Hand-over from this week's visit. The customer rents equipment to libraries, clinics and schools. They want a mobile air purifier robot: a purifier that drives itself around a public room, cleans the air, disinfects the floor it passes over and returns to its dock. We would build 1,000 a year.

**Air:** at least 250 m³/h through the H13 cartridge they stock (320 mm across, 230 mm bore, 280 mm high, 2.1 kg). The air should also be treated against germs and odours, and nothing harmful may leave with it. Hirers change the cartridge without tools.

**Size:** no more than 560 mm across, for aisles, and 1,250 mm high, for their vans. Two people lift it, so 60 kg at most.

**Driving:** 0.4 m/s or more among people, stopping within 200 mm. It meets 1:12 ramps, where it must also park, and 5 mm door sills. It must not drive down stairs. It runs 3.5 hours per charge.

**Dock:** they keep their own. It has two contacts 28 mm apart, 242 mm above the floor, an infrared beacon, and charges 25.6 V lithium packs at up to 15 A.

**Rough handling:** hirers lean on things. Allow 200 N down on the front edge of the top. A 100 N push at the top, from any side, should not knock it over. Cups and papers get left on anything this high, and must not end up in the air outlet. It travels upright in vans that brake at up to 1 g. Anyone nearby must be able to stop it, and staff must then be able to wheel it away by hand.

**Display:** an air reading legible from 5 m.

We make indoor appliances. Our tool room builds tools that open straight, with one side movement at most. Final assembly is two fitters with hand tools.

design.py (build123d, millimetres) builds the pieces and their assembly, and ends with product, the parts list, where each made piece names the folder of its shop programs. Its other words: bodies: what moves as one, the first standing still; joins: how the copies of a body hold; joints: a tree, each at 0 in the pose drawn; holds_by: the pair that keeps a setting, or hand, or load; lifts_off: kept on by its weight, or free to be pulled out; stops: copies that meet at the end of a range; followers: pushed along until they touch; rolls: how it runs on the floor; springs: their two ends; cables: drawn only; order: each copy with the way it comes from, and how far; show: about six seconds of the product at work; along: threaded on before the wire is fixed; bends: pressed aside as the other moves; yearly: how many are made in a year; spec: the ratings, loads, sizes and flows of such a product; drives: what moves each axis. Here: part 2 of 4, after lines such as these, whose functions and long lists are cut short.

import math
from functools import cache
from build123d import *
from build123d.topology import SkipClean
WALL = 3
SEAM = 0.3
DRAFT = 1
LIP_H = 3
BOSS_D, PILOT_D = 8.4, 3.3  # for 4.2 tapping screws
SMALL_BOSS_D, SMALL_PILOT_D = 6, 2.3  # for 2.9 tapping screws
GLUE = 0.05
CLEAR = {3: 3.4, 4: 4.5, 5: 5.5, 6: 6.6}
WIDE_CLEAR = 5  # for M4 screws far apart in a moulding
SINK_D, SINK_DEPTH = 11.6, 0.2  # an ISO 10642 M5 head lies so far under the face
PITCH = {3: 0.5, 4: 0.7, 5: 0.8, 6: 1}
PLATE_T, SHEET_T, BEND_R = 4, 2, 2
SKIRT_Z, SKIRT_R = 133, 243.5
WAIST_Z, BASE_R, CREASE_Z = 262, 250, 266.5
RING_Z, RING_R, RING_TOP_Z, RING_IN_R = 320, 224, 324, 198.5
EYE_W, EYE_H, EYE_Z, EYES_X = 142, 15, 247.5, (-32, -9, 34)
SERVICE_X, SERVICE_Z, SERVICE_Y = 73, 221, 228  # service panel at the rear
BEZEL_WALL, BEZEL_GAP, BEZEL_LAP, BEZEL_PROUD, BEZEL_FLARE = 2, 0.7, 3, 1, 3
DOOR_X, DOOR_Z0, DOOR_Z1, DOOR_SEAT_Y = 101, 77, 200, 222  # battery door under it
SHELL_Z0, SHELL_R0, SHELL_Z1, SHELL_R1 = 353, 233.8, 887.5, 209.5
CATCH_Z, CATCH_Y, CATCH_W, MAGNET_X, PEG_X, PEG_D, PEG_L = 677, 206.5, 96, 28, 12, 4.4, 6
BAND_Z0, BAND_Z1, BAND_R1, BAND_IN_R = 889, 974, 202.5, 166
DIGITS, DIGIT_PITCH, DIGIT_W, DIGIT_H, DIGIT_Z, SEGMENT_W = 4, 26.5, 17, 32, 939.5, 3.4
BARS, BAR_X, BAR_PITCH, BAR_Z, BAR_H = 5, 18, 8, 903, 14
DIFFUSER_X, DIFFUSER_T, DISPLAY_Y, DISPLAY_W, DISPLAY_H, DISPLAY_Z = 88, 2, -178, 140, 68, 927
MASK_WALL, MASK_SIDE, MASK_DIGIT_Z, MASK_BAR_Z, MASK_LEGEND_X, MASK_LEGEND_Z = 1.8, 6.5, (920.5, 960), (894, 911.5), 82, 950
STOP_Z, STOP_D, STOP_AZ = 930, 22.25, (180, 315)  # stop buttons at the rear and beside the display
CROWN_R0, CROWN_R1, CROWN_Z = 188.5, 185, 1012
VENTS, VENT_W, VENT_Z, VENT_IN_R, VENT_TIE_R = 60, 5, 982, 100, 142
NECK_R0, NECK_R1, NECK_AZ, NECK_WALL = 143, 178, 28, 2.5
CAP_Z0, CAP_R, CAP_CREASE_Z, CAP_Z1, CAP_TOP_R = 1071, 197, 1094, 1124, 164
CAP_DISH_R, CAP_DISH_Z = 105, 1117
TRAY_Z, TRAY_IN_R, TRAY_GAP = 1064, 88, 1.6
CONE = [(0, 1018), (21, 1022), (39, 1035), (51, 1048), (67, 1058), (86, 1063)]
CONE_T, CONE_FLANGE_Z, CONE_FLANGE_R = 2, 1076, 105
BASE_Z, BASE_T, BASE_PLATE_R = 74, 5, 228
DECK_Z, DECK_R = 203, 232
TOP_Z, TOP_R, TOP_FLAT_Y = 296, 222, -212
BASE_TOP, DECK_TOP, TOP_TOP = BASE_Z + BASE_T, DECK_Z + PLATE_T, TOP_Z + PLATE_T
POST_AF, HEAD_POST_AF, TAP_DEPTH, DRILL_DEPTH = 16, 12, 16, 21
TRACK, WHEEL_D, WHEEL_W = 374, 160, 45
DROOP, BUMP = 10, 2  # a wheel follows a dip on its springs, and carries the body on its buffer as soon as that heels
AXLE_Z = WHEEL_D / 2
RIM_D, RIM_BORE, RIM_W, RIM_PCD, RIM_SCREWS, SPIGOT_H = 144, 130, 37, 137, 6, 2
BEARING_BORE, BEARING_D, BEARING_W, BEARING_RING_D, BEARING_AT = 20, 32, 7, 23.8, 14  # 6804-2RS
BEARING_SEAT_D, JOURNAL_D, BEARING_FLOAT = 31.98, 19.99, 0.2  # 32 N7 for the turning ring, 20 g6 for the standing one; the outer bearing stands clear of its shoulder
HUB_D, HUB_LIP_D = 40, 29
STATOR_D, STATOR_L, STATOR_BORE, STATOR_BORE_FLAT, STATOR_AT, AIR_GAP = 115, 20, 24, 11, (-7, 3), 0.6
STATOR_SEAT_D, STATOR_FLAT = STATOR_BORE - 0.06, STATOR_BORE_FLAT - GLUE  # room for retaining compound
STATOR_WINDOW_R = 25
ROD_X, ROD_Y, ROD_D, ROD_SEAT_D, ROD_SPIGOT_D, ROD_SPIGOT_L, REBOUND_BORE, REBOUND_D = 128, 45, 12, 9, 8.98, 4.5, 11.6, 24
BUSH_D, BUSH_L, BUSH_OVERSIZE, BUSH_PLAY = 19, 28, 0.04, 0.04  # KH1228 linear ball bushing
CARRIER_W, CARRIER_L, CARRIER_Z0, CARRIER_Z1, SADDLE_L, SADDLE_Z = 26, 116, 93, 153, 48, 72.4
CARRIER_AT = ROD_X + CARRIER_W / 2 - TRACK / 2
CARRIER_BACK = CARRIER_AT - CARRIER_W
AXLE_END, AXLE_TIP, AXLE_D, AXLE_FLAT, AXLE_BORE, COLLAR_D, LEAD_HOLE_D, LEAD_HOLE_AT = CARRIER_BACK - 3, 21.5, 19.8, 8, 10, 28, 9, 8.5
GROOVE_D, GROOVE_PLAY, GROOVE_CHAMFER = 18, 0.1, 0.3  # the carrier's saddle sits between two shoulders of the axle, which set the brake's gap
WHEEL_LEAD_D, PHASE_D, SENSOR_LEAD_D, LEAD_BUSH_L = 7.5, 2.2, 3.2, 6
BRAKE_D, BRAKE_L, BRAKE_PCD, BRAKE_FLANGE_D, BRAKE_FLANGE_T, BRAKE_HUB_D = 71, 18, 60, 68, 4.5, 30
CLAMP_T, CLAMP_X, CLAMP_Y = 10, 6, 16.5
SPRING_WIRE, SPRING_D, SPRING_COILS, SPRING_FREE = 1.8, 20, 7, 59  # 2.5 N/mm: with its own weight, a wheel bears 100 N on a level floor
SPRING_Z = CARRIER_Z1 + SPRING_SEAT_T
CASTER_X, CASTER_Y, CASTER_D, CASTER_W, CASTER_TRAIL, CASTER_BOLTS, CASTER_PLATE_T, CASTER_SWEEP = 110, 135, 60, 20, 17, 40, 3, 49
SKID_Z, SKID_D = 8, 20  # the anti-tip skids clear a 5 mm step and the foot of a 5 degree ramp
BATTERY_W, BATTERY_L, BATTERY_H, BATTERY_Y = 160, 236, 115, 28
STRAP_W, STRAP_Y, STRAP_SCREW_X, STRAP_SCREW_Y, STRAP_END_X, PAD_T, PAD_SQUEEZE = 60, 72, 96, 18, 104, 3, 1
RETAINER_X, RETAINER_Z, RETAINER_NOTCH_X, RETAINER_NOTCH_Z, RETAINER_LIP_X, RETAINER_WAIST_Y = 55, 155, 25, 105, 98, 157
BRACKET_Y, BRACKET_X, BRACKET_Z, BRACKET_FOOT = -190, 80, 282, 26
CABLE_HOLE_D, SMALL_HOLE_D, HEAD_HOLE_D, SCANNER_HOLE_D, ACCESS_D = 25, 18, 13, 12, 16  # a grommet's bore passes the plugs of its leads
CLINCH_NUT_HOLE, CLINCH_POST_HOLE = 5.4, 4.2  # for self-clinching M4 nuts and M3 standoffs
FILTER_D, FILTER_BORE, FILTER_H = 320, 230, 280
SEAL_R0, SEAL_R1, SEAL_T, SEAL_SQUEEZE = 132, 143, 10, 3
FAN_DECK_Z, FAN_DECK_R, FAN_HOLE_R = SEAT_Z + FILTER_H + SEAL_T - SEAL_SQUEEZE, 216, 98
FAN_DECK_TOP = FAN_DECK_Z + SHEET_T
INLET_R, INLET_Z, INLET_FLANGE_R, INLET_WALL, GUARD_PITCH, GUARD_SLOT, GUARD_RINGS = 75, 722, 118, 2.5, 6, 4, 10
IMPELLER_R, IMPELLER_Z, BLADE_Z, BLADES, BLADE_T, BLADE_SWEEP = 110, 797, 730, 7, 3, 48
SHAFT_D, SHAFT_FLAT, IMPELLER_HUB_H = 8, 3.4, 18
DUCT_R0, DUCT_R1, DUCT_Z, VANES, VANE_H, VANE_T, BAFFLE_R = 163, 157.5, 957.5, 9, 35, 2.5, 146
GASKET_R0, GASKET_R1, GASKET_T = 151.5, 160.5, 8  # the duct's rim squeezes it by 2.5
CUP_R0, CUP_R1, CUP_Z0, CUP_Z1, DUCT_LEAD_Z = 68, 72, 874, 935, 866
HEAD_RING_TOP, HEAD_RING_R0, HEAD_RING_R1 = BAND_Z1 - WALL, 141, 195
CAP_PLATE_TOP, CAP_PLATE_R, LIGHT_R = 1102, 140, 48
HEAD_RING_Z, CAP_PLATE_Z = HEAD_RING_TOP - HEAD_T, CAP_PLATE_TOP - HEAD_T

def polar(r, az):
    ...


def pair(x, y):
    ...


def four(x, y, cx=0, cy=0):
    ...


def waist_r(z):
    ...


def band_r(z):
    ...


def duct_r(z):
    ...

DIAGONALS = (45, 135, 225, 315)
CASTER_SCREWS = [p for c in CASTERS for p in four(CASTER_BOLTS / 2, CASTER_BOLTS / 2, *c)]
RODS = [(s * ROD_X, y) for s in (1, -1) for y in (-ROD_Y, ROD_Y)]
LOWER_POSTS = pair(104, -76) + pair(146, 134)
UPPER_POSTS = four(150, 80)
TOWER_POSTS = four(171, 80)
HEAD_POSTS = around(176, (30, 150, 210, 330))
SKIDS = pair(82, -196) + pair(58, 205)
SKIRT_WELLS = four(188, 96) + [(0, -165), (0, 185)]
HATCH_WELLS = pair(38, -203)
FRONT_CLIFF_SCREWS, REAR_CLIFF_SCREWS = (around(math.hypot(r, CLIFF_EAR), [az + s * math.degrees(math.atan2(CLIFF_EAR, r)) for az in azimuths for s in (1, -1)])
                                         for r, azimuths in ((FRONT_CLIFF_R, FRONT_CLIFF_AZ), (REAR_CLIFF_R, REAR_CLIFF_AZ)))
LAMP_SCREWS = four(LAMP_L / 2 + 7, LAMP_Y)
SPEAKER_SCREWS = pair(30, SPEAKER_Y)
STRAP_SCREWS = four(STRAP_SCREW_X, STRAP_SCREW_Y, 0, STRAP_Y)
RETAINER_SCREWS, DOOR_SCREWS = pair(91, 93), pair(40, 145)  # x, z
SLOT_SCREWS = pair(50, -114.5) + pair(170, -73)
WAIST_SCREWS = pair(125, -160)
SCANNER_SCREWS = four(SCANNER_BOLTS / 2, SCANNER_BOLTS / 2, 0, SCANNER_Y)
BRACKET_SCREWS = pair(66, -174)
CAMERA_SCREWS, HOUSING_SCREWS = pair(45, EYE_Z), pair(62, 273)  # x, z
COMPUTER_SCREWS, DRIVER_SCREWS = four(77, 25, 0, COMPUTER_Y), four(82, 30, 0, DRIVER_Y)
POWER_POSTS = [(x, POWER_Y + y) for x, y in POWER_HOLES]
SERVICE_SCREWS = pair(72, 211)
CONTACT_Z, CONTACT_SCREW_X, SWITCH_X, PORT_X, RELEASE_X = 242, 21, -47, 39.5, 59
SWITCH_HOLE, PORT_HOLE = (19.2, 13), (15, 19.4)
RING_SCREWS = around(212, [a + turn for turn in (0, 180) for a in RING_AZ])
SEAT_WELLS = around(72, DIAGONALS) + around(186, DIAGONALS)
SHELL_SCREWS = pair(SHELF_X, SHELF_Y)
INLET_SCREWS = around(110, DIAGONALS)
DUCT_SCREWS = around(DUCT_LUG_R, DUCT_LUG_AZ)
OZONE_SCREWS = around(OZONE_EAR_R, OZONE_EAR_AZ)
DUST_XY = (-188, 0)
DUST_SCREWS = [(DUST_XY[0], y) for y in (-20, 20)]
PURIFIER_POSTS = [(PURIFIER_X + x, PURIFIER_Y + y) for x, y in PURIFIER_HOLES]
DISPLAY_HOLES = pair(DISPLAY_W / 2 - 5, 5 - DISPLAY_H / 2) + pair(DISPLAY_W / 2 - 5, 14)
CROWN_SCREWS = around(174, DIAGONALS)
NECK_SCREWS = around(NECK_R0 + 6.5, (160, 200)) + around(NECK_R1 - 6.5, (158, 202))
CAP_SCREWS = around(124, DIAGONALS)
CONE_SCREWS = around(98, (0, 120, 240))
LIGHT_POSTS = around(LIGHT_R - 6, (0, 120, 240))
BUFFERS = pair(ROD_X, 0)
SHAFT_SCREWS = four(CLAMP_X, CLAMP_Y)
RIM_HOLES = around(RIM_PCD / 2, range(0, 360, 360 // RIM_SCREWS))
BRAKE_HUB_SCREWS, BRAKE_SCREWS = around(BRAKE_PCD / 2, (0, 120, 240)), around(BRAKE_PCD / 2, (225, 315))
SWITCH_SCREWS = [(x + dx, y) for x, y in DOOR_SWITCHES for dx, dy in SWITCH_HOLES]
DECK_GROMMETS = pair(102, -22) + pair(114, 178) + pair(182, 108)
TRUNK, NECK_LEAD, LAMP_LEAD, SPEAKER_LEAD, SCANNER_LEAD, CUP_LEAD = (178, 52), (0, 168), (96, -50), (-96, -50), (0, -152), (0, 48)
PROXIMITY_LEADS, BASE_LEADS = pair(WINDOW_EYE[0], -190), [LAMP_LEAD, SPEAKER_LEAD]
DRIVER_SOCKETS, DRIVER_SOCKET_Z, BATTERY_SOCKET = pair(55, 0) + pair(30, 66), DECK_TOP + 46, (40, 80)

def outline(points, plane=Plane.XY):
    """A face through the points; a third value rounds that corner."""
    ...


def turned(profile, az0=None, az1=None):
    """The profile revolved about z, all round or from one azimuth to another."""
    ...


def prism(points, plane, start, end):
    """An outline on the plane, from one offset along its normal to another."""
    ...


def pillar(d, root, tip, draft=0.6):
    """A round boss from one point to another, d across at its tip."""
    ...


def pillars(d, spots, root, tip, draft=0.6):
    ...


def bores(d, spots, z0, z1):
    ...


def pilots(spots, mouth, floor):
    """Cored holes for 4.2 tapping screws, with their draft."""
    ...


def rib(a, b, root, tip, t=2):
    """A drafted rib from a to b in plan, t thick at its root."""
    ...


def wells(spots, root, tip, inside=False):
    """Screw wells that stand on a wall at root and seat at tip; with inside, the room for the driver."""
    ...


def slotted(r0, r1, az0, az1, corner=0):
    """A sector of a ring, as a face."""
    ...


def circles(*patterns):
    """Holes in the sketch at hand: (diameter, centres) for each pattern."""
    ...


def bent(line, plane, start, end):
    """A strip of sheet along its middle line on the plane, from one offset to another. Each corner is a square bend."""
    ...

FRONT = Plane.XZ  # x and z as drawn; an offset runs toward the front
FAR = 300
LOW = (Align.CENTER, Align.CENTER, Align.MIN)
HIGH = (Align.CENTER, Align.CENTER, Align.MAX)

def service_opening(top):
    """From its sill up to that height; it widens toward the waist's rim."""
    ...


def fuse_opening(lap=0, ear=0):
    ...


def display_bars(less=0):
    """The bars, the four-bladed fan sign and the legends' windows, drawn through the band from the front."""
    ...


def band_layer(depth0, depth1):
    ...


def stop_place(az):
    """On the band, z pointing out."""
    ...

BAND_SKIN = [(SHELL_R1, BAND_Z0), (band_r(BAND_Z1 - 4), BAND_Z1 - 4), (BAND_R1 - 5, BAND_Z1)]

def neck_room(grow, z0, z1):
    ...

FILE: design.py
def make_band(drilled=True):
    lap = BAND_Z0 - LIP_H  # the lap takes up the scatter of the shells' height
    with BuildPart() as part:
        add(turned(BAND_SKIN + [(BAND_IN_R, BAND_Z1), (BAND_IN_R, HEAD_RING_TOP), (BAND_R1 - 6, HEAD_RING_TOP), (band_r(BAND_Z1 - 5.5) - WALL, BAND_Z1 - 5.5),
                                (band_r(lap) - WALL, lap), (SHELL_R1 - 1.7, lap), (SHELL_R1 - 1.65, BAND_Z0)]))
        add([neck_room(0.5, HEAD_RING_TOP, BAND_Z1), *bores(CLEAR[4], CROWN_SCREWS, HEAD_RING_TOP, BAND_Z1), *bores(12, HEAD_POSTS, HEAD_RING_TOP, BAND_Z1)], mode=Mode.SUBTRACT)
        add(display_bars(), mode=Mode.SUBTRACT)
        if drilled:
            add([stop_place(az) * pillar(STOP_D, (0, 0, -6), (0, 0, 1), 0) for az in STOP_AZ], mode=Mode.SUBTRACT)
    return part.part


DISPLAY_SCREWS = [(x, DISPLAY_Z + z) for x, z in DISPLAY_HOLES]


def make_display_lens():
    """A milky plate behind the band, whose raised bars fill the band's windows."""
    with BuildPart() as part:
        add(band_layer(WALL + GLUE, WALL + DIFFUSER_T))
        add(prism([(-DIFFUSER_X, BAND_Z0), (DIFFUSER_X, BAND_Z0), (DIFFUSER_X, BAND_Z1), (-DIFFUSER_X, BAND_Z1)], FRONT, 0, FAR), mode=Mode.INTERSECT)
        add(display_bars(0.15) & band_layer(0, WALL + 1))
        posts = [pillar(SMALL_BOSS_D, (x, -SHELL_R1, z), (x, DISPLAY_Y, z)) - band_layer(-20, WALL + 1) for x, z in DISPLAY_SCREWS]
        add([post.solids().sort_by(Axis.Y)[-1] for post in posts])
        add([pillar(SMALL_PILOT_D - 0.1, (x, DISPLAY_Y, z), (x, DISPLAY_Y - 9, z), 0.6) for x, z in DISPLAY_SCREWS], mode=Mode.SUBTRACT)
    return part.part


def light_wells():
    """Left, right, lower and upper wall of the well behind each bar, each legend and the fan sign, and of the bay for the board's chips."""
    (z0, z1), (low, high), end = MASK_DIGIT_Z, MASK_BAR_Z, DIGITS * DIGIT_PITCH / 2
    thirds = (z0, DIGIT_Z - DIGIT_H / 4, DIGIT_Z + DIGIT_H / 4, z1)
    edges = [BAR_X + (k - 0.5) * BAR_PITCH for k in range(BARS + 1)]
    edges = [-x for x in edges[::-1]] + edges
    cells = [(a, b, low, high) for a, b in zip(edges, edges[1:])] + [(-end, end, high, z0)]
    cells += [(*sorted((s * end, s * MASK_LEGEND_X)), MASK_LEGEND_Z, z1) for s in (1, -1)]
    for k in range(DIGITS):
        x = (k + 0.5) * DIGIT_PITCH - end
        cells += [(x - MASK_SIDE, x + MASK_SIDE, a, b) for a, b in zip(thirds, thirds[1:])]
        cells += [(*sorted((x + s * MASK_SIDE, x + s * DIGIT_PITCH / 2)), a, b) for s in (1, -1) for a, b in ((z0, DIGIT_Z), (DIGIT_Z, z1))]
    return cells


def make_display_mask():
    """A black grid from the board to the lens, so that each diode lights its own bar only. Its ears sit on the lens's posts"""
    (low, high), top, depth = MASK_BAR_Z, MASK_DIGIT_Z[1], 30
    digits, bars = DIGITS * DIGIT_PITCH / 2, BAR_X + (BARS - 0.5) * BAR_PITCH
    with BuildPart() as part:
        with BuildSketch(FRONT.offset(-DISPLAY_Y)):
            for half, z0, z1 in ((digits, low, top), (bars, low, high), (MASK_LEGEND_X, MASK_LEGEND_Z, top)):
                with Locations((0, (z0 + z1) / 2)):
                    Rectangle(2 * half + MASK_WALL, z1 - z0 + MASK_WALL)
        extrude(amount=depth, taper=0.6)
        with BuildSketch(FRONT.offset(-DISPLAY_Y)):
            with Locations(*[(x - math.copysign(4, x), z) for x, z in DISPLAY_SCREWS]):
                Rectangle(17, 9.5)
            circles((SMALL_BOSS_D + 2 * SEAM, DISPLAY_SCREWS))
        extrude(amount=MASK_WALL)
        with BuildSketch(FRONT.offset(-DISPLAY_Y)):
            for x0, x1, z0, z1 in light_wells():
                with Locations(((x0 + x1) / 2, (z0 + z1) / 2)):
                    Rectangle(x1 - x0 - MASK_WALL, z1 - z0 - MASK_WALL)
        extrude(amount=depth, taper=-0.6, mode=Mode.SUBTRACT)
        add(band_layer(-depth, WALL + DIFFUSER_T + GLUE), mode=Mode.SUBTRACT)
    return part.part


CROWN_SKIN = [(CROWN_R0, BAND_Z1), (CROWN_R1, CROWN_Z, 6), (0, CROWN_Z)]
CROWN_ROOM = [(0, CROWN_Z - WALL), (CROWN_R1 - 2.7, CROWN_Z - WALL, 3), (CROWN_R0 - WALL, BAND_Z1)]


def vents():
    """Two rows of slots."""
    flare = (CROWN_Z + 1 - VENT_Z) * math.tan(math.radians(DRAFT))
    section = [(-VENT_W / 2 + flare / 2, VENT_Z), (VENT_W / 2 - flare / 2, VENT_Z), (VENT_W / 2 + flare / 2, CROWN_Z + 1), (-VENT_W / 2 - flare / 2, CROWN_Z + 1)]
    slots = [prism(section, FRONT, r0, r1) for r0, r1 in ((VENT_IN_R, VENT_TIE_R - 2), (VENT_TIE_R + 2, CROWN_R0 + 1))]
    return [slot.rotate(Axis.Z, az) for slot in slots for az in range(0, 360, 360 // VENTS) if abs(az - 180) > NECK_AZ + 3]


def make_crown():
    with BuildPart() as part:
        add(turned(CROWN_SKIN + CROWN_ROOM))
        add(vents(), mode=Mode.SUBTRACT)
        add(pillars(BOSS_D, CROWN_SCREWS, CROWN_Z - 1, BAND_Z1))
        add([neck_room(0.5, CROWN_Z - WALL, CROWN_Z), *pilots(CROWN_SCREWS, BAND_Z1, CROWN_Z - WALL)], mode=Mode.SUBTRACT)
    return part.part


def neck_section():
    with BuildSketch() as sketch:
        add(slotted(NECK_R0, NECK_R1, 180 - NECK_AZ, 180 + NECK_AZ, 5))
        with BuildSketch(mode=Mode.SUBTRACT) as hollow:
            add(slotted(NECK_R0 + NECK_WALL, NECK_R1 - NECK_WALL, 181 - NECK_AZ, 179 + NECK_AZ, 2.5))
            circles((11, NECK_SCREWS))
        circles((5 - PITCH[5], NECK_SCREWS))
    return sketch.sketch


def make_neck():
    """An aluminium extrusion with four screw ports; the cap's lead runs inside."""
    with BuildPart() as part:
        extrude(Plane.XY.offset(HEAD_RING_TOP) * neck_section(), amount=CAP_PLATE_Z - HEAD_RING_TOP, dir=(0, 0, 1))
        add(bores(5, NECK_SCREWS, HEAD_RING_TOP, HEAD_RING_TOP + TAP_DEPTH) + bores(5, NECK_SCREWS, CAP_PLATE_Z - TAP_DEPTH, CAP_PLATE_Z), mode=Mode.SUBTRACT)
    return part.part


CAP_SKIN = [(CAP_R, CAP_Z0), (CAP_R - 0.6, CAP_CREASE_Z, 3), (CAP_TOP_R, CAP_Z1, 5), (CAP_DISH_R, CAP_Z1, 3), (CAP_DISH_R - 4, CAP_DISH_Z, 2), (0, CAP_DISH_Z)]


def make_cap():
    with BuildPart() as part:
        add(turned(CAP_SKIN + [(0, CAP_DISH_Z - WALL), (CAP_DISH_R - 2.3, CAP_DISH_Z - WALL, 4), (CAP_DISH_R + 1.7, CAP_Z1 - WALL), (CAP_TOP_R - 1.2, CAP_Z1 - WALL, 2),
                               (CAP_R - 3.6, CAP_CREASE_Z - 1.3), (CAP_R - WALL, CAP_Z0)]))
        add(pillars(BOSS_D, CAP_SCREWS, CAP_Z1 - 1, CAP_PLATE_TOP))
        add([rib(polar(112, az), polar(CAP_TOP_R - 4, az), CAP_Z1 - 2, CAP_Z1 - 14, 1.8) for az in DIAGONALS])
        add(pilots(CAP_SCREWS, CAP_PLATE_TOP, CAP_Z1 - WALL), mode=Mode.SUBTRACT)
    return part.part


TRAY_R = CAP_R - WALL - TRAY_GAP
TRAY_SKIN = [(TRAY_IN_R, TRAY_Z), (NECK_R0 - 8, TRAY_Z), (TRAY_R - 6, CAP_Z0 + 0.5), (TRAY_R, CAP_Z0 + 0.5)]


def make_cap_tray():
    with BuildPart() as part:
        add(turned(TRAY_SKIN + [(r, z + WALL) for r, z in TRAY_SKIN[::-1]]))
        add(wells(CAP_SCREWS, TRAY_Z, CAP_PLATE_Z) + pillars(SMALL_BOSS_D, CONE_SCREWS, TRAY_Z + 1, CONE_FLANGE_Z))
        add(wells(CAP_SCREWS, TRAY_Z, CAP_PLATE_Z, True) + bores(CLEAR[4], CAP_SCREWS, TRAY_Z, CAP_PLATE_Z), mode=Mode.SUBTRACT)
        add([neck_room(0.5, TRAY_Z - 1, CAP_PLATE_Z), *bores(SMALL_PILOT_D, CONE_SCREWS, TRAY_Z + 2, CONE_FLANGE_Z)], mode=Mode.SUBTRACT)
    return part.part


def cone_body(less=0):
    """The lit cone, filled; less a wall for its inside."""
    (rim, rim_z), top = CONE[-1], CONE_FLANGE_Z + CONE_T
    lift = (1, 1.12, 1.33, 1.27, 1.08, 1)
    with BuildPart() as part:
        with BuildSketch(Plane.XZ):
            with BuildLine():
                curve = [(r, z + less * k) for (r, z), k in zip(CONE[:-1], lift)] + [(rim - less, rim_z + less * 0.8)]
                Spline(*curve, tangents=[(1, 0), (1, 0.15)])
                Polyline(curve[-1], (rim + 1.5 - less, top), (0, top), curve[0])
            make_face()
        revolve(axis=Axis.Z)
    return part.part


def make_light_cone():
    with BuildPart() as part:
        add(cone_body())
        add(pillar(2 * CONE_FLANGE_R, (0, 0, CONE_FLANGE_Z), (0, 0, CONE_FLANGE_Z + CONE_T), 0))
        add([cone_body(CONE_T), *bores(CLEAR[3], CONE_SCREWS, CONE_FLANGE_Z, CAP_PLATE_Z)], mode=Mode.SUBTRACT)
    return part.part


# ================================================================ chassis
def make_base_plate():
    with BuildPart() as part:
        with BuildSketch():
            Circle(BASE_PLATE_R)
            for s in (1, -1):
                with Locations((s * (ROD_X + REBOUND_D / 2 + 50), 0)):
                    RectangleRounded(100, WHEEL_D + 12, 5, mode=Mode.SUBTRACT)
                with Locations((s * ROD_X, 0)):
                    RectangleRounded(90, SADDLE_L + 8, 5, mode=Mode.SUBTRACT)
            circles((CLEAR[6], LOWER_POSTS), (SMALL_HOLE_D, BASE_LEADS), *BASE_TAPS.items(), *BASE_REAMS.items(), *BASE_SINKS.items())
        extrude(amount=BASE_T)
        with Locations(*[(x, y, BASE_T) for x, y in SKIDS]):
            CounterSinkHole(CLEAR[5] / 2, SINK_D / 2, counter_sink_angle=90)
    return part.part


BASE_TAPS = {5: CASTER_SCREWS + STRAP_SCREWS, 4: SKIRT_WELLS + HATCH_WELLS + LAMP_SCREWS + SPEAKER_SCREWS, 3: REAR_CLIFF_SCREWS}
DECK_TAPS = {4: SLOT_SCREWS + BRACKET_SCREWS + COMPUTER_SCREWS + DRIVER_SCREWS + SERVICE_SCREWS, 3: POWER_POSTS + FRONT_CLIFF_SCREWS}
TOP_TAPS = {4: SEAT_WELLS}
CAP_PLATE_TAPS = {3: LIGHT_POSTS}
HEAD_RING_TAPS = {4: OZONE_SCREWS}
BASE_REAMS = {ROD_SEAT_D: RODS}
BASE_SINKS = {CLEAR[5]: SKIDS}
CLAMP_DRILLS = {CLEAR[6]: SHAFT_SCREWS}
FAN_DECK_DRILLS = {CLINCH_POST_HOLE: PURIFIER_POSTS, CLINCH_NUT_HOLE: SHELL_SCREWS}
HEAD_RING_DRILLS = {CLEAR[5]: HEAD_POSTS + NECK_SCREWS, CLEAR[4]: CROWN_SCREWS}
CAP_PLATE_DRILLS = {CLEAR[5]: NECK_SCREWS, CLEAR[4]: CAP_SCREWS}


def make_scanner_deck():
    with BuildPart() as part:
        with BuildSketch():
            Circle(DECK_R)
            circles((CLEAR[6], LOWER_POSTS + UPPER_POSTS + RODS + BUFFERS), (CLEAR[4], WAIST_SCREWS), (CLEAR[3] + 0.6, SCANNER_SCREWS))
            circles((CABLE_HOLE_D, DECK_GROMMETS), (SMALL_HOLE_D, PROXIMITY_LEADS), (SCANNER_HOLE_D, [SCANNER_LEAD]), *DECK_TAPS.items())
            with Locations(*pair(TRACK / 2 + 12, 0)):
                SlotOverall(90, 40, rotation=90, mode=Mode.SUBTRACT)
        extrude(amount=PLATE_T)
    return part.part


def make_top_deck():
    windows = [slotted(95, 180, -36, 36, 12), fuse_opening()]
    with BuildPart() as part:
        with BuildSketch():
            Circle(TOP_R)
            with Locations((0, TOP_FLAT_Y)):
                Rectangle(FAR, 20, align=(Align.CENTER, Align.MAX), mode=Mode.SUBTRACT)
            circles((CLEAR[6], UPPER_POSTS + TOWER_POSTS), (CLEAR[4], RING_SCREWS), (CABLE_HOLE_D, [TRUNK]), (120, [(0, 0)]), *TOP_TAPS.items())
            add(windows, mode=Mode.SUBTRACT)
        extrude(amount=PLATE_T)
    return part.part


def tapped(m, mouth, way, depth=TAP_DEPTH, drilled=DRILL_DEPTH):
    """A blind tapped hole with its drill's point."""
    core = (m - PITCH[m]) / 2
    return Plane(mouth, z_dir=way) * turned([(0, 0), (m / 2, 0), (m / 2, depth), (core, depth), (core, drilled), (0, drilled + 0.6 * core)])


def post(af, length, m):
    """Hexagon bar, so that a spanner holds it while its screws are tightened."""
    r = af / 2 - 0.3
    with BuildPart() as part:
        with BuildSketch():
            RegularPolygon(af / 2, 6, major_radius=False)
        extrude(amount=length)
        add(turned([(0, 0), (r, 0), (r + 2, 2), (r + 2, length - 2), (r, length), (0, length)]), mode=Mode.INTERSECT)
        add([tapped(m, (0, 0, 0), (0, 0, 1)), tapped(m, (0, 0, length), (0, 0, -1))], mode=Mode.SUBTRACT)
    return part.part


ROD_L = DECK_Z - BASE_TOP
POSTS = {"lower": (POST_AF, ROD_L, 6), "upper": (POST_AF, TOP_Z - DECK_TOP, 6), "tower": (POST_AF, FAN_DECK_Z - TOP_TOP, 6), "head": (HEAD_POST_AF, HEAD_RING_Z - FAN_DECK_TOP, 5)}
ROD_FOOT = [(ROD_SPIGOT_D / 2 - 0.4, -ROD_SPIGOT_L), (ROD_SPIGOT_D / 2, 0.4 - ROD_SPIGOT_L), (ROD_SPIGOT_D / 2, 0), (ROD_D / 2, 0)]


def make_lower_post():
    return post(*POSTS["lower"])


def make_upper_post():
    return post(*POSTS["upper"])


def make_tower_post():
    return post(*POSTS["tower"])


def make_head_post():
    return post(*POSTS["head"])


def make_guide_rod():
    """Its spigot stands in a reamed hole of the base plate, which gives a pair of rods the carrier's pitch."""
    with BuildPart() as part:
        add(turned([(0, -ROD_SPIGOT_L), *ROD_FOOT, (ROD_D / 2, ROD_L - 0.5), (ROD_D / 2 - 0.5, ROD_L), (0, ROD_L)]))
        add([tapped(6, (0, 0, -ROD_SPIGOT_L), (0, 0, 1)), tapped(6, (0, 0, ROD_L), (0, 0, -1))], mode=Mode.SUBTRACT)
    return part.part


SKID_L, SKID_TAP, SKID_DRILL = BASE_Z - SKID_Z, 18, 22


def make_skid():
    """It hangs under z = 0 at the rim of the base, and meets the floor when a push lifts the far casters."""
    r = SKID_D / 2
    with BuildPart() as part:
        Cylinder(r, SKID_L - r, align=HIGH)
        chamfer(part.edges().sort_by(Axis.Z)[-1], 0.5)
        with Locations((0, 0, r - SKID_L)):
            Sphere(r)
        add(tapped(5, (0, 0, 0), (0, 0, -1), SKID_TAP, SKID_DRILL), mode=Mode.SUBTRACT)
    return part.part


# ---------------------------------------------------------------- wheel drive: z runs outward along the axle, +x points down
SHOULDER_AT = BEARING_AT - BEARING_FLOAT
AXLE_PROFILE = [(AXLE_D / 2 - 0.5, AXLE_END), (AXLE_D / 2, AXLE_END + 0.5), (AXLE_D / 2, -AXLE_TIP - 1), (JOURNAL_D / 2, -AXLE_TIP), (JOURNAL_D / 2, -BEARING_AT),
                (STATOR_SEAT_D / 2, -BEARING_AT), (STATOR_SEAT_D / 2, STATOR_AT[0] - 3), (COLLAR_D / 2, STATOR_AT[0] - 3), (COLLAR_D / 2, STATOR_AT[0]),
                (STATOR_SEAT_D / 2, STATOR_AT[0]), (STATOR_SEAT_D / 2, SHOULDER_AT - 0.5), (STATOR_SEAT_D / 2 - 0.5, SHOULDER_AT), (JOURNAL_D / 2, SHOULDER_AT),
                (JOURNAL_D / 2, AXLE_TIP - 0.5), (JOURNAL_D / 2 - 0.5, AXLE_TIP)]
AXLE_FLAT_END, AXLE_BORE_END = CARRIER_AT + 1, LEAD_HOLE_AT + LEAD_HOLE_D / 2
GROOVE_AT = (CARRIER_BACK - GROOVE_PLAY, CARRIER_AT + GROOVE_PLAY)


def make_axle():
    """Fixed and hollow. Its groove takes the carrier, one flat the clamp, the other the stator; the lead enters by the cross hole."""
    (back, front), r, c = GROOVE_AT, AXLE_D / 2, GROOVE_CHAMFER
    with BuildPart() as part:
        add(turned(AXLE_PROFILE + [(0, AXLE_TIP), (0, AXLE_BORE_END + 0.3 * AXLE_BORE), (AXLE_BORE / 2, AXLE_BORE_END), (AXLE_BORE / 2, AXLE_END)]))
        add(turned([(r + c, back - 2 * c), (r - c, back), (GROOVE_D / 2, back), (GROOVE_D / 2, front), (r - c, front), (r + c, front + 2 * c)]), mode=Mode.SUBTRACT)
        for flat, z0, z1 in ((AXLE_FLAT, AXLE_END, AXLE_FLAT_END), (STATOR_FLAT, STATOR_AT[0], BEARING_AT)):
            with Locations((flat, 0, z0)):
                Box(5, COLLAR_D, z1 - z0, align=(Align.MIN, Align.CENTER, Align.MIN), mode=Mode.SUBTRACT)
        add(pillar(LEAD_HOLE_D, (0, 0, LEAD_HOLE_AT), (COLLAR_D, 0, LEAD_HOLE_AT), 0), mode=Mode.SUBTRACT)
    return part.part


RIM_TAP, RIM_DRILL = 7.5, 10


def make_rim():
    r0, r1, half = RIM_BORE / 2, RIM_D / 2, RIM_W / 2
    with BuildPart() as part:
        add(turned([(r0, 0.5 - half), (r0 + 0.5, -half), (r1 - 0.5, -half), (r1, 0.5 - half), (r1, half - 0.5), (r1 - 0.5, half), (r0 + 0.5, half), (r0, half - 0.5)]))
        add([tapped(3, (x, y, s * half), (0, 0, -s), RIM_TAP, RIM_DRILL) for x, y in RIM_HOLES for s in (1, -1)], mode=Mode.SUBTRACT)
    return part.part


COVER_R, SPIGOT_R, SPIGOT_Z, BEARING_END = RIM_D / 2 - 0.5, RIM_BORE / 2 - 0.025, RIM_W / 2 - SPIGOT_H, BEARING_AT + BEARING_W
COVER_INNER = [(HUB_D / 2 - 0.5, BEARING_AT), (HUB_D / 2, BEARING_AT + 0.5), (HUB_D / 2, SPIGOT_Z), (SPIGOT_R - 0.4, SPIGOT_Z), (SPIGOT_R, SPIGOT_Z + 0.4), (SPIGOT_R, RIM_W / 2), (COVER_R, RIM_W / 2)]
COVER_BORE = [(BEARING_SEAT_D / 2 + 0.5, BEARING_AT), (BEARING_SEAT_D / 2, BEARING_AT + 0.5), (BEARING_SEAT_D / 2, BEARING_END), (HUB_LIP_D / 2, BEARING_END), (HUB_LIP_D / 2, WHEEL_W / 2)]


def make_hub_cover():
    """Its spigot centres it in the rim; its seat takes a 6804 bearing."""
    with BuildPart() as part:
        add(turned(COVER_INNER + [(COVER_R, WHEEL_W / 2 - 0.3), (COVER_R - 0.3, WHEEL_W / 2)] + COVER_BORE[::-1]))
        add(bores(CLEAR[3], RIM_HOLES, SPIGOT_Z, WHEEL_W), mode=Mode.SUBTRACT)
    return part.part


def make_inner_hub_cover():
    """It also carries the brake's hub."""
    with BuildPart() as part:
        add(make_hub_cover())
        add(bores(CLEAR[3], BRAKE_HUB_SCREWS, SPIGOT_Z, WHEEL_W), mode=Mode.SUBTRACT)
    return part.part


def make_brake():
    """Springs clamp its disc; its coil frees it. It is centred on the axle and screwed to the carrier."""
    face, bore, hub = CARRIER_AT + BRAKE_L, AXLE_D / 2 + 0.05, BRAKE_HUB_D / 2 + 0.3
    with BuildPart() as part:
        add(turned([(bore, CARRIER_AT), (BRAKE_D / 2, CARRIER_AT, 1), (BRAKE_D / 2, face, 1), (hub, face), (hub, CARRIER_AT + 6), (bore + 0.5, CARRIER_AT + 6), (bore, CARRIER_AT + 5.5)]))
        add(bores(4, BRAKE_SCREWS, CARRIER_AT, CARRIER_AT + 11), mode=Mode.SUBTRACT)
    return part.part


def make_brake_hub():
    """The flanged hub of the brake's disc; it lies on the cover like the cover's own z, with a spigot in the cover's bore."""
    face, bore, spigot, end = WHEEL_W / 2, BEARING_RING_D / 2 + 0.5, HUB_LIP_D / 2 - 0.05, -CARRIER_AT - 7
    with BuildPart() as part:
        add(turned([(bore, face - 1.2), (spigot, face - 1.2), (spigot, face), (BRAKE_FLANGE_D / 2, face), (BRAKE_FLANGE_D / 2, face + BRAKE_FLANGE_T),
                    (BRAKE_HUB_D / 2, face + BRAKE_FLANGE_T), (BRAKE_HUB_D / 2, end), (bore, end)]))
        add(bores(3, BRAKE_HUB_SCREWS, face, face + BRAKE_FLANGE_T), mode=Mode.SUBTRACT)
    return part.part


def make_tyre():
    r0, r1, half = RIM_D / 2 + GLUE, WHEEL_D / 2, WHEEL_W / 2
    with BuildPart() as part:
        add(turned([(r0, -half), (r1, -half, 6), (r1, half, 6), (r0, half)]))
    return part.part


def ring(d0, d1, z0, z1):
    with BuildPart() as part:
        with BuildSketch(Plane.XY.offset(z0)):
            Circle(d1 / 2)
            Circle(d0 / 2, mode=Mode.SUBTRACT)
        extrude(amount=z1 - z0)
    return part.part


def make_stator():
    """24 wound teeth on a hub with a flatted bore."""
    with BuildPart() as part:
        with BuildSketch():
            Circle(STATOR_D / 2)
            Circle(STATOR_D / 2 - 20, mode=Mode.SUBTRACT)
            with PolarLocations(STATOR_D / 2, 24):
                Rectangle(6, 3, mode=Mode.SUBTRACT)
        extrude(amount=STATOR_L / 2, both=True)
        add(turned([(STATOR_D / 2 - 17, -14.5, 3), (STATOR_D / 2 - 4, -14.5, 3), (STATOR_D / 2 - 4, 14.5, 3), (STATOR_D / 2 - 17, 14.5, 3)]))
        with BuildSketch(Plane.XY.offset(STATOR_AT[0])):
            Circle(STATOR_D / 2 - 19)
            with PolarLocations(STATOR_WINDOW_R, 6):
                Circle(7, mode=Mode.SUBTRACT)
            with BuildSketch(mode=Mode.SUBTRACT):
                Circle(STATOR_BORE / 2)
                with Locations((STATOR_BORE_FLAT + 5, 0)):
                    Rectangle(10, 20, mode=Mode.SUBTRACT)
        extrude(amount=STATOR_AT[1] - STATOR_AT[0])
    return part.part


def make_rotor():
    """20 magnets in a steel ring."""
    with BuildPart() as part:
        add(ring(RIM_BORE - 8, RIM_BORE - 2 * GLUE, 0.2 - SPIGOT_Z, SPIGOT_Z - 0.2))
        with BuildSketch():
            add([slotted(STATOR_D / 2 + AIR_GAP, RIM_BORE / 2 - 3, az, az + 16) for az in range(0, 360, 18)])
        extrude(amount=STATOR_L / 2, both=True)
    return part.part


def make_encoder_ring():
    return ring(HUB_D + 2 * GLUE, HUB_D + 12, -SPIGOT_Z, -BEARING_AT - 0.5)


def make_encoder_reader():
    return ring(COLLAR_D + 3, HUB_D + 16, -BEARING_AT + 0.5, STATOR_AT[0])


def make_lead_bush():
    """Lines the axle's cross hole."""
    r = LEAD_HOLE_D / 2
    with BuildPart() as part:
        add(turned([(r - 0.5, -LEAD_BUSH_L), (r - GLUE, -LEAD_BUSH_L), (r - GLUE, 0), (r + 0.6, 0), (r + 0.6, 0.8), (r - 0.5, 0.8)]))
    return part.part


def make_strain_relief():
    """A rubber sleeve that grips the lead in the axle's end."""
    r, bore = AXLE_BORE / 2, WHEEL_LEAD_D / 2 + 0.05
    with BuildPart() as part:
        add(turned([(bore, 10), (r + 0.1, 10), (r + 0.1, 0), (r + 1.5, 0), (r + 0.5, -4), (bore, -4)]))
    return part.part


def make_bearing_inner():
    return ring(BEARING_BORE, BEARING_RING_D, 0, BEARING_W)


def make_bearing_outer():
    with BuildPart() as part:
        add(turned([(BEARING_RING_D / 2 + 0.05, 0.3), (HUB_LIP_D / 2, 0.3), (HUB_LIP_D / 2, 0), (BEARING_D / 2, 0, 0.3), (BEARING_D / 2, BEARING_W, 0.3),
                    (HUB_LIP_D / 2, BEARING_W), (HUB_LIP_D / 2, BEARING_W - 0.3), (BEARING_RING_D / 2 + 0.05, BEARING_W - 0.3)]))
    return part.part


CARRIER_WINDOW, CARRIER_WINDOW_Z, CARRIER_CORNER = (56, 34), 45, 6


def carrier_side():
    """Seen along the axle, which lies at the origin."""
    low, ear, top = SADDLE_Z - AXLE_Z, CARRIER_Z0 - AXLE_Z, CARRIER_Z1 - AXLE_Z
    half = [(SADDLE_L / 2, low), (SADDLE_L / 2, ear, CARRIER_CORNER), (CARRIER_L / 2, ear, 1), (CARRIER_L / 2, top, 1)]
    with BuildSketch() as sketch:
        add(outline(half + [(-y, *rest) for y, *rest in half[::-1]]))
        with Locations((0, low)):
            SlotCenterToCenter(-2 * low, GROOVE_D + 0.05, rotation=90, mode=Mode.SUBTRACT)
        with Locations((0, CARRIER_WINDOW_Z)):
            RectangleRounded(*CARRIER_WINDOW, CARRIER_CORNER, mode=Mode.SUBTRACT)
    return sketch.sketch


def make_carrier():
    low, ear, top = SADDLE_Z - AXLE_Z, CARRIER_Z0 - AXLE_Z, CARRIER_Z1 - AXLE_Z
    with BuildPart() as part:
        extrude(Plane.YZ * carrier_side(), amount=CARRIER_W / 2, both=True)
        r = BUSH_D / 2
        bore = turned([(0, ear), (r + 0.4, ear), (r, ear + 0.4), (r, top - 0.4), (r + 0.4, top), (0, top)])
        add([Pos(0, y) * bore for y in (-ROD_Y, ROD_Y)] + [tapped(6, (x, y, low), (0, 0, 1)) for x, y in SHAFT_SCREWS], mode=Mode.SUBTRACT)
        add([pillar(CLEAR[4], (-CARRIER_W, y, -down), (CARRIER_W, y, -down), 0) for down, y in BRAKE_SCREWS], mode=Mode.SUBTRACT)
    return part.part


def make_axle_clamp():
    """It bears on the axle's flat alone, clear of the saddle. Its screws take thread lock and 3 N m, not the full torque of an M6."""
    with BuildPart() as part:
        with BuildSketch():
            RectangleRounded(CARRIER_W - 1, SADDLE_L + 4, 3)
            circles(*CLAMP_DRILLS.items())
        extrude(amount=CLAMP_T)
    return part.part


def make_bush():
    """A linear ball bushing, so that the wheel's tilting moments don't lock the slide."""
    bore, skin = (ROD_D + BUSH_PLAY) / 2, (BUSH_D + BUSH_OVERSIZE) / 2
    with BuildPart() as part:
        add(turned([(bore, 0), (skin, 0, 0.6), (skin, BUSH_L, 0.6), (bore, BUSH_L)]))
    return part.part


def make_spring():
    return ring(SPRING_D - 2 * SPRING_WIRE, SPRING_D, 0, DECK_Z - SPRING_Z)

def make_rebound_ring():
    return ring(REBOUND_BORE, REBOUND_D, 0, CARRIER_Z0 - DROOP - BASE_TOP)


BUFFER_H = DECK_Z - CARRIER_Z1 - BUMP


def make_buffer():
    with BuildPart() as part:
        Cylinder(12.5, BUFFER_H, align=HIGH)
        fillet(part.edges().sort_by(Axis.Z)[0], 3)
        Cylinder(3, 14, align=HIGH, mode=Mode.SUBTRACT)
    return part.part


# ---------------------------------------------------------------- casters: the swivel axis is z, the floor z = 0
RACE_Z = BASE_Z - CASTER_PLATE_T - 3


def make_caster_plate():
    with BuildPart() as part:
        with BuildSketch(Plane.XY.offset(BASE_Z)):
            RectangleRounded(CASTER_BOLTS + 12, CASTER_BOLTS + 12, 6)
            circles((CLEAR[5], four(CASTER_BOLTS / 2, CASTER_BOLTS / 2)))
        extrude(amount=-CASTER_PLATE_T)
        add(bores(40, [(0, 0)], RACE_Z, BASE_Z - 1))
        add(bores(10.1, [(0, 0)], RACE_Z, BASE_Z - 1), mode=Mode.SUBTRACT)
    return part.part


def make_caster_fork():
    hub, top = CASTER_D / 2, RACE_Z - 3
    with BuildPart() as part:
        add(prism([(-17, top), (17, top), (CASTER_TRAIL + 10, hub - 9, 6), (CASTER_TRAIL - 7, hub - 9, 6)], Plane.YZ, -CASTER_W / 2 - 3.5, CASTER_W / 2 + 3.5))
        Box(CASTER_W + 2, 100, top - 2.5, align=LOW, mode=Mode.SUBTRACT)
        add(bores(40, [(0, 0)], top - 1, RACE_Z) + bores(10, [(0, 0)], top, BASE_Z - 1.5))
        add(pillar(8, (-CASTER_W / 2 - 4, CASTER_TRAIL, hub), (CASTER_W / 2 + 4, CASTER_TRAIL, hub), 0))
    return part.part


def make_caster_wheel():
    r, half = CASTER_D / 2, CASTER_W / 2
    side = [(4.05, half + 0.8), (8, half + 0.8), (8, half - 3), (r - 8, half - 3), (r - 8, half), (r, half, 5)]
    with BuildPart() as part:
        add(turned(side + [(p[0], -p[1], *p[2:]) for p in side[::-1]]))
    return part.part


# ---------------------------------------------------------------- battery and brackets, each standing on z = 0
TRAY_HALF, TRAY_LIP, TRAY_WINDOW = BATTERY_L / 2 + 0.5 + SHEET_T / 2, 22, (100, 170)
TRAY_END, TRAY_EAR_X, TRAY_EAR_Y = BATTERY_L / 2 - 8, BATTERY_W / 2 + 2, TRAY_HALF - SHEET_T
TRAY_LINE = [(-TRAY_HALF, TRAY_LIP), (-TRAY_HALF, SHEET_T / 2), (TRAY_END, SHEET_T / 2)]
TRAY_EAR_LINE = [(TRAY_END, SHEET_T / 2), (TRAY_EAR_Y, SHEET_T / 2), (TRAY_EAR_Y, TRAY_LIP)]
RETAINER_LINE = [(BATTERY_Y + TRAY_HALF, TRAY_LIP), (BATTERY_Y + TRAY_HALF, SHEET_T / 2), (DOOR_SEAT_Y - SHEET_T / 2, SHEET_T / 2), (DOOR_SEAT_Y - SHEET_T / 2, RETAINER_Z - BASE_TOP)]
STRAP_HALF, STRAP_TOP = BATTERY_W / 2 + 0.5 + SHEET_T / 2, BATTERY_H + PAD_T - PAD_SQUEEZE + SHEET_T / 2
STRAP_LINE = [(-STRAP_END_X, SHEET_T / 2), (-STRAP_HALF, SHEET_T / 2), (-STRAP_HALF, STRAP_TOP), (STRAP_HALF, STRAP_TOP), (STRAP_HALF, SHEET_T / 2), (STRAP_END_X, SHEET_T / 2)]
BRACKET_LINE = [(BRACKET_Y + BRACKET_FOOT, SHEET_T / 2), (BRACKET_Y + SHEET_T / 2, SHEET_T / 2), (BRACKET_Y + SHEET_T / 2, BRACKET_Z - DECK_TOP)]
SERVICE_LINE = [(SERVICE_Y - 24, SHEET_T / 2), (SERVICE_Y - SHEET_T / 2, SHEET_T / 2), (SERVICE_Y - SHEET_T / 2, WAIST_Z - 1 - DECK_TOP)]
SERVICE_HALF = SERVICE_X + 5
RELIEF_D, TRAY_RELIEFS = 7, pair(CASTER_X - CASTER_BOLTS / 2, CASTER_Y - CASTER_BOLTS / 2 - BATTERY_Y)  # over screw tips
RETAINER_HOLES = [(RELIEF_D, SKIRT_WELLS[-1:] + pair(CASTER_X - CASTER_BOLTS / 2, CASTER_Y + CASTER_BOLTS / 2))]
TRAY_WINGS = [(-STRAP_END_X, STRAP_Y - BATTERY_Y - STRAP_W / 2, 4), (STRAP_END_X, STRAP_Y - BATTERY_Y - STRAP_W / 2, 4), (STRAP_END_X, TRAY_END), (-STRAP_END_X, TRAY_END)]
RETAINER_SIDES = [[(s * RETAINER_X, RETAINER_WAIST_Y, 6), (s * FAR, RETAINER_WAIST_Y), (s * FAR, 2 * FAR), (s * RETAINER_X, 2 * FAR)] for s in (1, -1)]
PAD_L, PAD_W, PAD_R = BATTERY_W - 20, STRAP_W - 10, 3
BRACKET_HOLES = [(CLEAR[3], CAMERA_SCREWS), (CLEAR[4], HOUSING_SCREWS), (16, [(0, EYE_Z)])]
SERVICE_HOLES = [(CLEAR[3], pair(CONTACT_SCREW_X, CONTACT_Z)), (12, [(0, CONTACT_Z)])]
SERVICE_WINDOWS = [(SWITCH_X, SWITCH_HOLE), (PORT_X, PORT_HOLE), (RELEASE_X, SWITCH_HOLE[::-1])]


def make_battery_tray():
    """Two ears beside the battery take the retainer's screws, which face the door."""
    with BuildPart() as part:
        add(bent(TRAY_LINE, Plane.YZ, -BATTERY_W / 2, BATTERY_W / 2))
        with BuildSketch():
            add(outline(TRAY_WINGS))
            circles((CLEAR[5], four(STRAP_SCREW_X, STRAP_SCREW_Y, 0, STRAP_Y - BATTERY_Y)))
        extrude(amount=SHEET_T)
        add([bent(TRAY_EAR_LINE, Plane.YZ, *sorted((s * TRAY_EAR_X, s * STRAP_END_X))) for s in (1, -1)])
        with BuildSketch(FRONT.offset(-TRAY_EAR_Y)):
            upright_holes([(CLINCH_NUT_HOLE, RETAINER_SCREWS)], BASE_TOP)
        extrude(amount=SHEET_T, both=True, mode=Mode.SUBTRACT)
        with BuildSketch():
            RectangleRounded(*TRAY_WINDOW, 10)
            with Locations(*TRAY_RELIEFS):
                Circle(RELIEF_D / 2)
        extrude(amount=SHEET_T, mode=Mode.SUBTRACT)
    return part.part


def make_battery_retainer():
    """Its lip shuts the battery in; its two ears carry the door."""
    with BuildPart() as part:
        add(bent(RETAINER_LINE, Plane.YZ, -RETAINER_LIP_X, RETAINER_LIP_X))
        add([prism(side, Plane.XY, 0, RETAINER_Z) for side in RETAINER_SIDES], mode=Mode.SUBTRACT)
        with BuildSketch(FRONT):
            upright_holes([(WIDE_CLEAR, RETAINER_SCREWS)], BASE_TOP)
        extrude(amount=-FAR, mode=Mode.SUBTRACT)
        add([hole for d, spots in RETAINER_HOLES for hole in bores(d, spots, 0, SHEET_T)], mode=Mode.SUBTRACT)
        with BuildSketch(FRONT.offset(-DOOR_SEAT_Y)):
            upright_holes([(CLINCH_NUT_HOLE, DOOR_SCREWS)], BASE_TOP)
            with Locations((0, RETAINER_NOTCH_Z - BASE_TOP)):
                RectangleRounded(2 * RETAINER_NOTCH_X, 100, 6, align=(Align.CENTER, Align.MIN))
        extrude(amount=SHEET_T, mode=Mode.SUBTRACT)
    return part.part


def make_battery_strap():
    with BuildPart() as part:
        add(bent(STRAP_LINE, FRONT, -STRAP_W / 2, STRAP_W / 2))
        add(bores(CLEAR[5], four(STRAP_SCREW_X, STRAP_SCREW_Y), 0, SHEET_T), mode=Mode.SUBTRACT)
    return part.part


def make_battery_pad():
    with BuildPart() as part:
        with BuildSketch():
            RectangleRounded(PAD_L, PAD_W, PAD_R)
        extrude(amount=PAD_T)
    return part.part


def make_battery():
    with BuildPart() as part:
        Box(BATTERY_W, BATTERY_L, BATTERY_H, align=LOW)
        fillet(part.edges(), 4)
        with Locations((BATTERY_SOCKET[0], BATTERY_L / 2, BATTERY_SOCKET[1])):  # keyed socket
            Box(24, 12, 14)
        with Locations((-20, BATTERY_L / 2, BATTERY_H / 2)):  # handle
            Box(100, 56, 14)
        with Locations((-20, BATTERY_L / 2 + 10, BATTERY_H / 2)):
            Box(84, 20, 14, mode=Mode.SUBTRACT)
    return part.part


def upright_holes(patterns, foot=DECK_TOP):
    with Locations((0, -foot)):
        for d, spots in patterns:
            with Locations(*spots):
                Circle(d / 2)


def make_camera_bracket():
    with BuildPart() as part:
        add(bent(BRACKET_LINE, Plane.YZ, -BRACKET_X, BRACKET_X))
        add(bores(CLEAR[4], BRACKET_SCREWS, 0, SHEET_T), mode=Mode.SUBTRACT)
        with BuildSketch(FRONT):
            upright_holes(BRACKET_HOLES)
        extrude(amount=FAR, mode=Mode.SUBTRACT)
    return part.part


def make_service_panel():
    with BuildPart() as part:
        add(bent(SERVICE_LINE, Plane.YZ, -SERVICE_HALF, SERVICE_HALF))
        add(bores(CLEAR[4], SERVICE_SCREWS, 0, SHEET_T), mode=Mode.SUBTRACT)
        with BuildSketch(FRONT):
            upright_holes(SERVICE_HOLES)
            for x, size in SERVICE_WINDOWS:
                with Locations((x, CONTACT_Z - DECK_TOP)):
                    Rectangle(*size)
        extrude(amount=-FAR, mode=Mode.SUBTRACT)
    return part.part


def waist_body(depth):
    """All inside the waist's skin about the service opening, less a depth."""
    return turned([(0, SKIRT_Z), (SKIRT_R - depth, SKIRT_Z), (waist_r(RING_Z) - depth, RING_Z), (0, RING_Z)], -60, 60)


def bezel_room(grow, flare, back=0):
    """The service opening, grown by so much at the skin. It flares from the panel, or from so far before it."""
    rim, slope = outline(service_opening(WAIST_Z + SEAM)).outer_wire(), math.tan(math.radians(flare))
    ends = [FRONT.offset(y) * rim.offset_2d(grow + (y - BASE_R) * slope, kind=Kind.INTERSECTION) for y in (SERVICE_Y + back, BASE_R + 5)]
    return Solid.make_loft(ends, ruled=True)


def bezel_hollow():
    return bezel_room(-BEZEL_GAP - BEZEL_WALL, BEZEL_FLARE, BEZEL_WALL)


BEZEL_DEPTH = WALL + SEAM


def make_service_bezel():
    """A tub that shuts the bay off between the flat panel and the round wall; it is drawn at the front. The contact block clamps its back,
    its flange laps waist and shoulder from inside, and its floor drains over the sill."""
    with BuildPart() as part:
        add(bezel_room(-BEZEL_GAP, BEZEL_FLARE))
        add(bezel_room(BEZEL_LAP, 0) - waist_body(BEZEL_DEPTH + BEZEL_WALL))
        add(waist_body(BEZEL_DEPTH), mode=Mode.INTERSECT)
        add((bezel_room(-BEZEL_GAP, -DRAFT) & waist_body(-BEZEL_PROUD)) - waist_body(BEZEL_DEPTH))
        add(bezel_hollow(), mode=Mode.SUBTRACT)
        with BuildSketch(FRONT.offset(SERVICE_Y)):
            upright_holes(SERVICE_HOLES, 0)
            for x, (w, h) in SERVICE_WINDOWS:
                with Locations((-x, CONTACT_Z)):
                    Rectangle(w + 3, h + 3)
        extrude(amount=BEZEL_WALL, mode=Mode.SUBTRACT)
    return part.part


# ================================================================ air path
def make_filter():
    """Mesh, HEPA pleats and carbon between two end caps; the lower cap is closed, the upper one meets the seal."""
    r0, r1 = FILTER_BORE / 2, FILTER_D / 2
    with BuildPart() as part:
        add(turned([(0, 3), (r0, 3), (r0, 0), (r1, 0, 2), (r1, 12), (r1 - 2, 12), (r1 - 2, FILTER_H - 12), (r1, FILTER_H - 12), (r1, FILTER_H - 6), (r1 - 10, FILTER_H),
                    (r0 + 10, FILTER_H), (r0, FILTER_H - 6), (r0, 6), (0, 6)]))
        with BuildSketch(Plane.XY.offset(12)):
            with PolarLocations(r1 - 2, 36):
                Rectangle(10, 10, rotation=45)
        extrude(amount=FILTER_H - 24, mode=Mode.SUBTRACT)
    return part.part


def make_filter_seal():
    return ring(2 * SEAL_R0, 2 * SEAL_R1, 0, SEAL_T)


def make_duct_gasket():
    return ring(2 * GASKET_R0, 2 * GASKET_R1, 0, GASKET_T)


CATCH_HALF, CATCH_TOP = CATCH_Y - SHEET_T / 2, CATCH_Z + 10 - FAN_DECK_Z
CATCH_LINE = [(-CATCH_HALF, CATCH_TOP), (-CATCH_HALF, SHEET_T / 2), (CATCH_HALF, SHEET_T / 2), (CATCH_HALF, CATCH_TOP)]
PEG_HOLE_D = PEG_D + 1.6  # the pegs only work the door switches and bear nothing


def fan_deck_plan():
    with BuildSketch() as sketch:
        Circle(FAN_DECK_R)
        Rectangle(2 * FAR, 2 * (CATCH_Y - 8), mode=Mode.INTERSECT)
        circles((2 * FAN_HOLE_R, [(0, 0)]), (CLEAR[6], TOWER_POSTS), (CLEAR[5], HEAD_POSTS), (CLEAR[4], INLET_SCREWS + DUCT_SCREWS), (CLEAR[3], DUST_SCREWS))
        circles((CABLE_HOLE_D, [TRUNK]), (10, [DUST_XY]), *FAN_DECK_DRILLS.items())
    return sketch.sketch


def make_fan_deck():
    """Steel, so that the shells' magnets hold on its two tabs."""
    with BuildPart() as part:
        extrude(fan_deck_plan(), amount=SHEET_T)
        add(bent(CATCH_LINE, Plane.YZ, -CATCH_W / 2, CATCH_W / 2) - pillar(2 * SEAL_R1, (0, 0, -1), (0, 0, 5), 0))
        add([pillar(PEG_HOLE_D, (x, -FAR, z), (x, FAR, z), 0) for x, z in pair(PEG_X, CATCH_Z - FAN_DECK_Z)], mode=Mode.SUBTRACT)
        add(bores(CLEAR[3], SWITCH_SCREWS, 0, SHEET_T), mode=Mode.SUBTRACT)
    return part.part


INLET_THROAT = [(FAN_HOLE_R, FAN_DECK_TOP), (INLET_R + 1, FAN_DECK_TOP + 22, 30), (INLET_R, INLET_Z - INLET_WALL)]
INLET_SKIN = [(0, INLET_Z), (INLET_R + INLET_WALL - 0.05, INLET_Z), (INLET_R + 1 + INLET_WALL, FAN_DECK_TOP + 23, 27.5), (FAN_HOLE_R + 1, FAN_DECK_TOP + INLET_WALL),
              (INLET_FLANGE_R, FAN_DECK_TOP + INLET_WALL), (INLET_FLANGE_R, FAN_DECK_TOP)]


def make_inlet_ring():
    """A bell mouth, closed by a finger guard."""
    with BuildPart() as part:
        add(turned(INLET_SKIN + INLET_THROAT + [(0, INLET_Z - INLET_WALL)]))
        with BuildSketch(Plane.XY.offset(INLET_Z)):
            for k in range(GUARD_RINGS):
                Circle(INLET_R - 1 - k * GUARD_PITCH)
                Circle(INLET_R - 1 - k * GUARD_PITCH - GUARD_SLOT, mode=Mode.SUBTRACT)
            for angle in range(0, 180, 45):
                Rectangle(2 * INLET_R, 3, rotation=angle, mode=Mode.SUBTRACT)
        extrude(amount=-INLET_WALL, mode=Mode.SUBTRACT)
        add(pillars(BOSS_D, INLET_SCREWS, FAN_DECK_TOP + 1, FAN_DECK_TOP + 13))
        add(bores(PILOT_D, INLET_SCREWS, FAN_DECK_TOP, FAN_DECK_TOP + 13), mode=Mode.SUBTRACT)
    return part.part


def blade(t, z, less):
    """The section of a backward-curved blade."""
    line = Edge.make_three_point_arc(*[(*polar(r, -share * BLADE_SWEEP), z) for r, share in ((INLET_R - 1, 0), (INLET_R + 16, 0.58), (IMPELLER_R - 2, 1))])
    line = line.trim(less / line.length, 1 - less / line.length)
    sides = [[line @ u + (line % u).cross(Vector(0, 0, s * t / 2)) for u in (0, 0.5, 1)] for s in (1, -1)]
    return Wire([Edge.make_three_point_arc(*sides[0]), Edge.make_line(sides[0][2], sides[1][2]), Edge.make_three_point_arc(*sides[1][::-1]), Edge.make_line(sides[1][0], sides[0][0])])


def make_impeller():
    """It is balanced to G 6.3 on its motor, once its nut is tight."""
    plate, hub = IMPELLER_Z - WALL, IMPELLER_Z - IMPELLER_HUB_H
    with BuildPart() as part:
        add(bores(2 * IMPELLER_R, [(0, 0)], plate, IMPELLER_Z) + pillars(SHAFT_D + 7, [(0, 0)], plate + 1, hub))
        one = Solid.make_loft([blade(BLADE_T, plate + 1, 0), blade(BLADE_T - 1.3, BLADE_Z, 0.7)], ruled=True)
        add([one.rotate(Axis.Z, k * 360 / BLADES) for k in range(BLADES)])
        add([rib(polar(6, k * 360 / BLADES), polar(50, k * 360 / BLADES), plate + 1, plate - 7) for k in range(BLADES)])
        add(shaft_seat(hub, IMPELLER_Z, 0.05), mode=Mode.SUBTRACT)
    return part.part


def shaft_seat(z0, z1, play=0):
    with BuildPart() as part:
        with BuildSketch(Plane.XY.offset(z0)):
            Circle(SHAFT_D / 2 + play)
            with Locations((SHAFT_FLAT + play + 5, 0)):
                Rectangle(10, 10, mode=Mode.SUBTRACT)
        extrude(amount=z1 - z0)
    return part.part


SHROUD_R, SHROUD_Z = INLET_R + INLET_WALL + 2.7, INLET_Z - 6
SHROUD_TOP = [(SHROUD_R, SHROUD_Z), (SHROUD_R + 0.3, BLADE_Z, 5), (IMPELLER_R - 1.6, BLADE_Z), (IMPELLER_R - 1.4, BLADE_Z + 3), (IMPELLER_R + 1, BLADE_Z + 3)]


def make_impeller_shroud():
    """Its rim centres it on the blade tips, where it is welded ultrasonically."""
    with BuildPart() as part:
        add(turned(SHROUD_TOP + [(IMPELLER_R + 0.9, BLADE_Z - INLET_WALL), (SHROUD_R + 2.7, BLADE_Z - INLET_WALL, 2.5), (SHROUD_R + 2.4, SHROUD_Z)]))
    return part.part


CUP_RIM_R, CUP_RIM_Z = 84, CUP_Z1 - WALL
BAFFLE = [(DUCT_R1 - WALL - 0.3, CUP_Z1 - SEAM), (BAFFLE_R, CUP_Z1 - SEAM), (BAFFLE_R, CUP_RIM_Z), (duct_r(CUP_RIM_Z) - WALL, CUP_RIM_Z)]
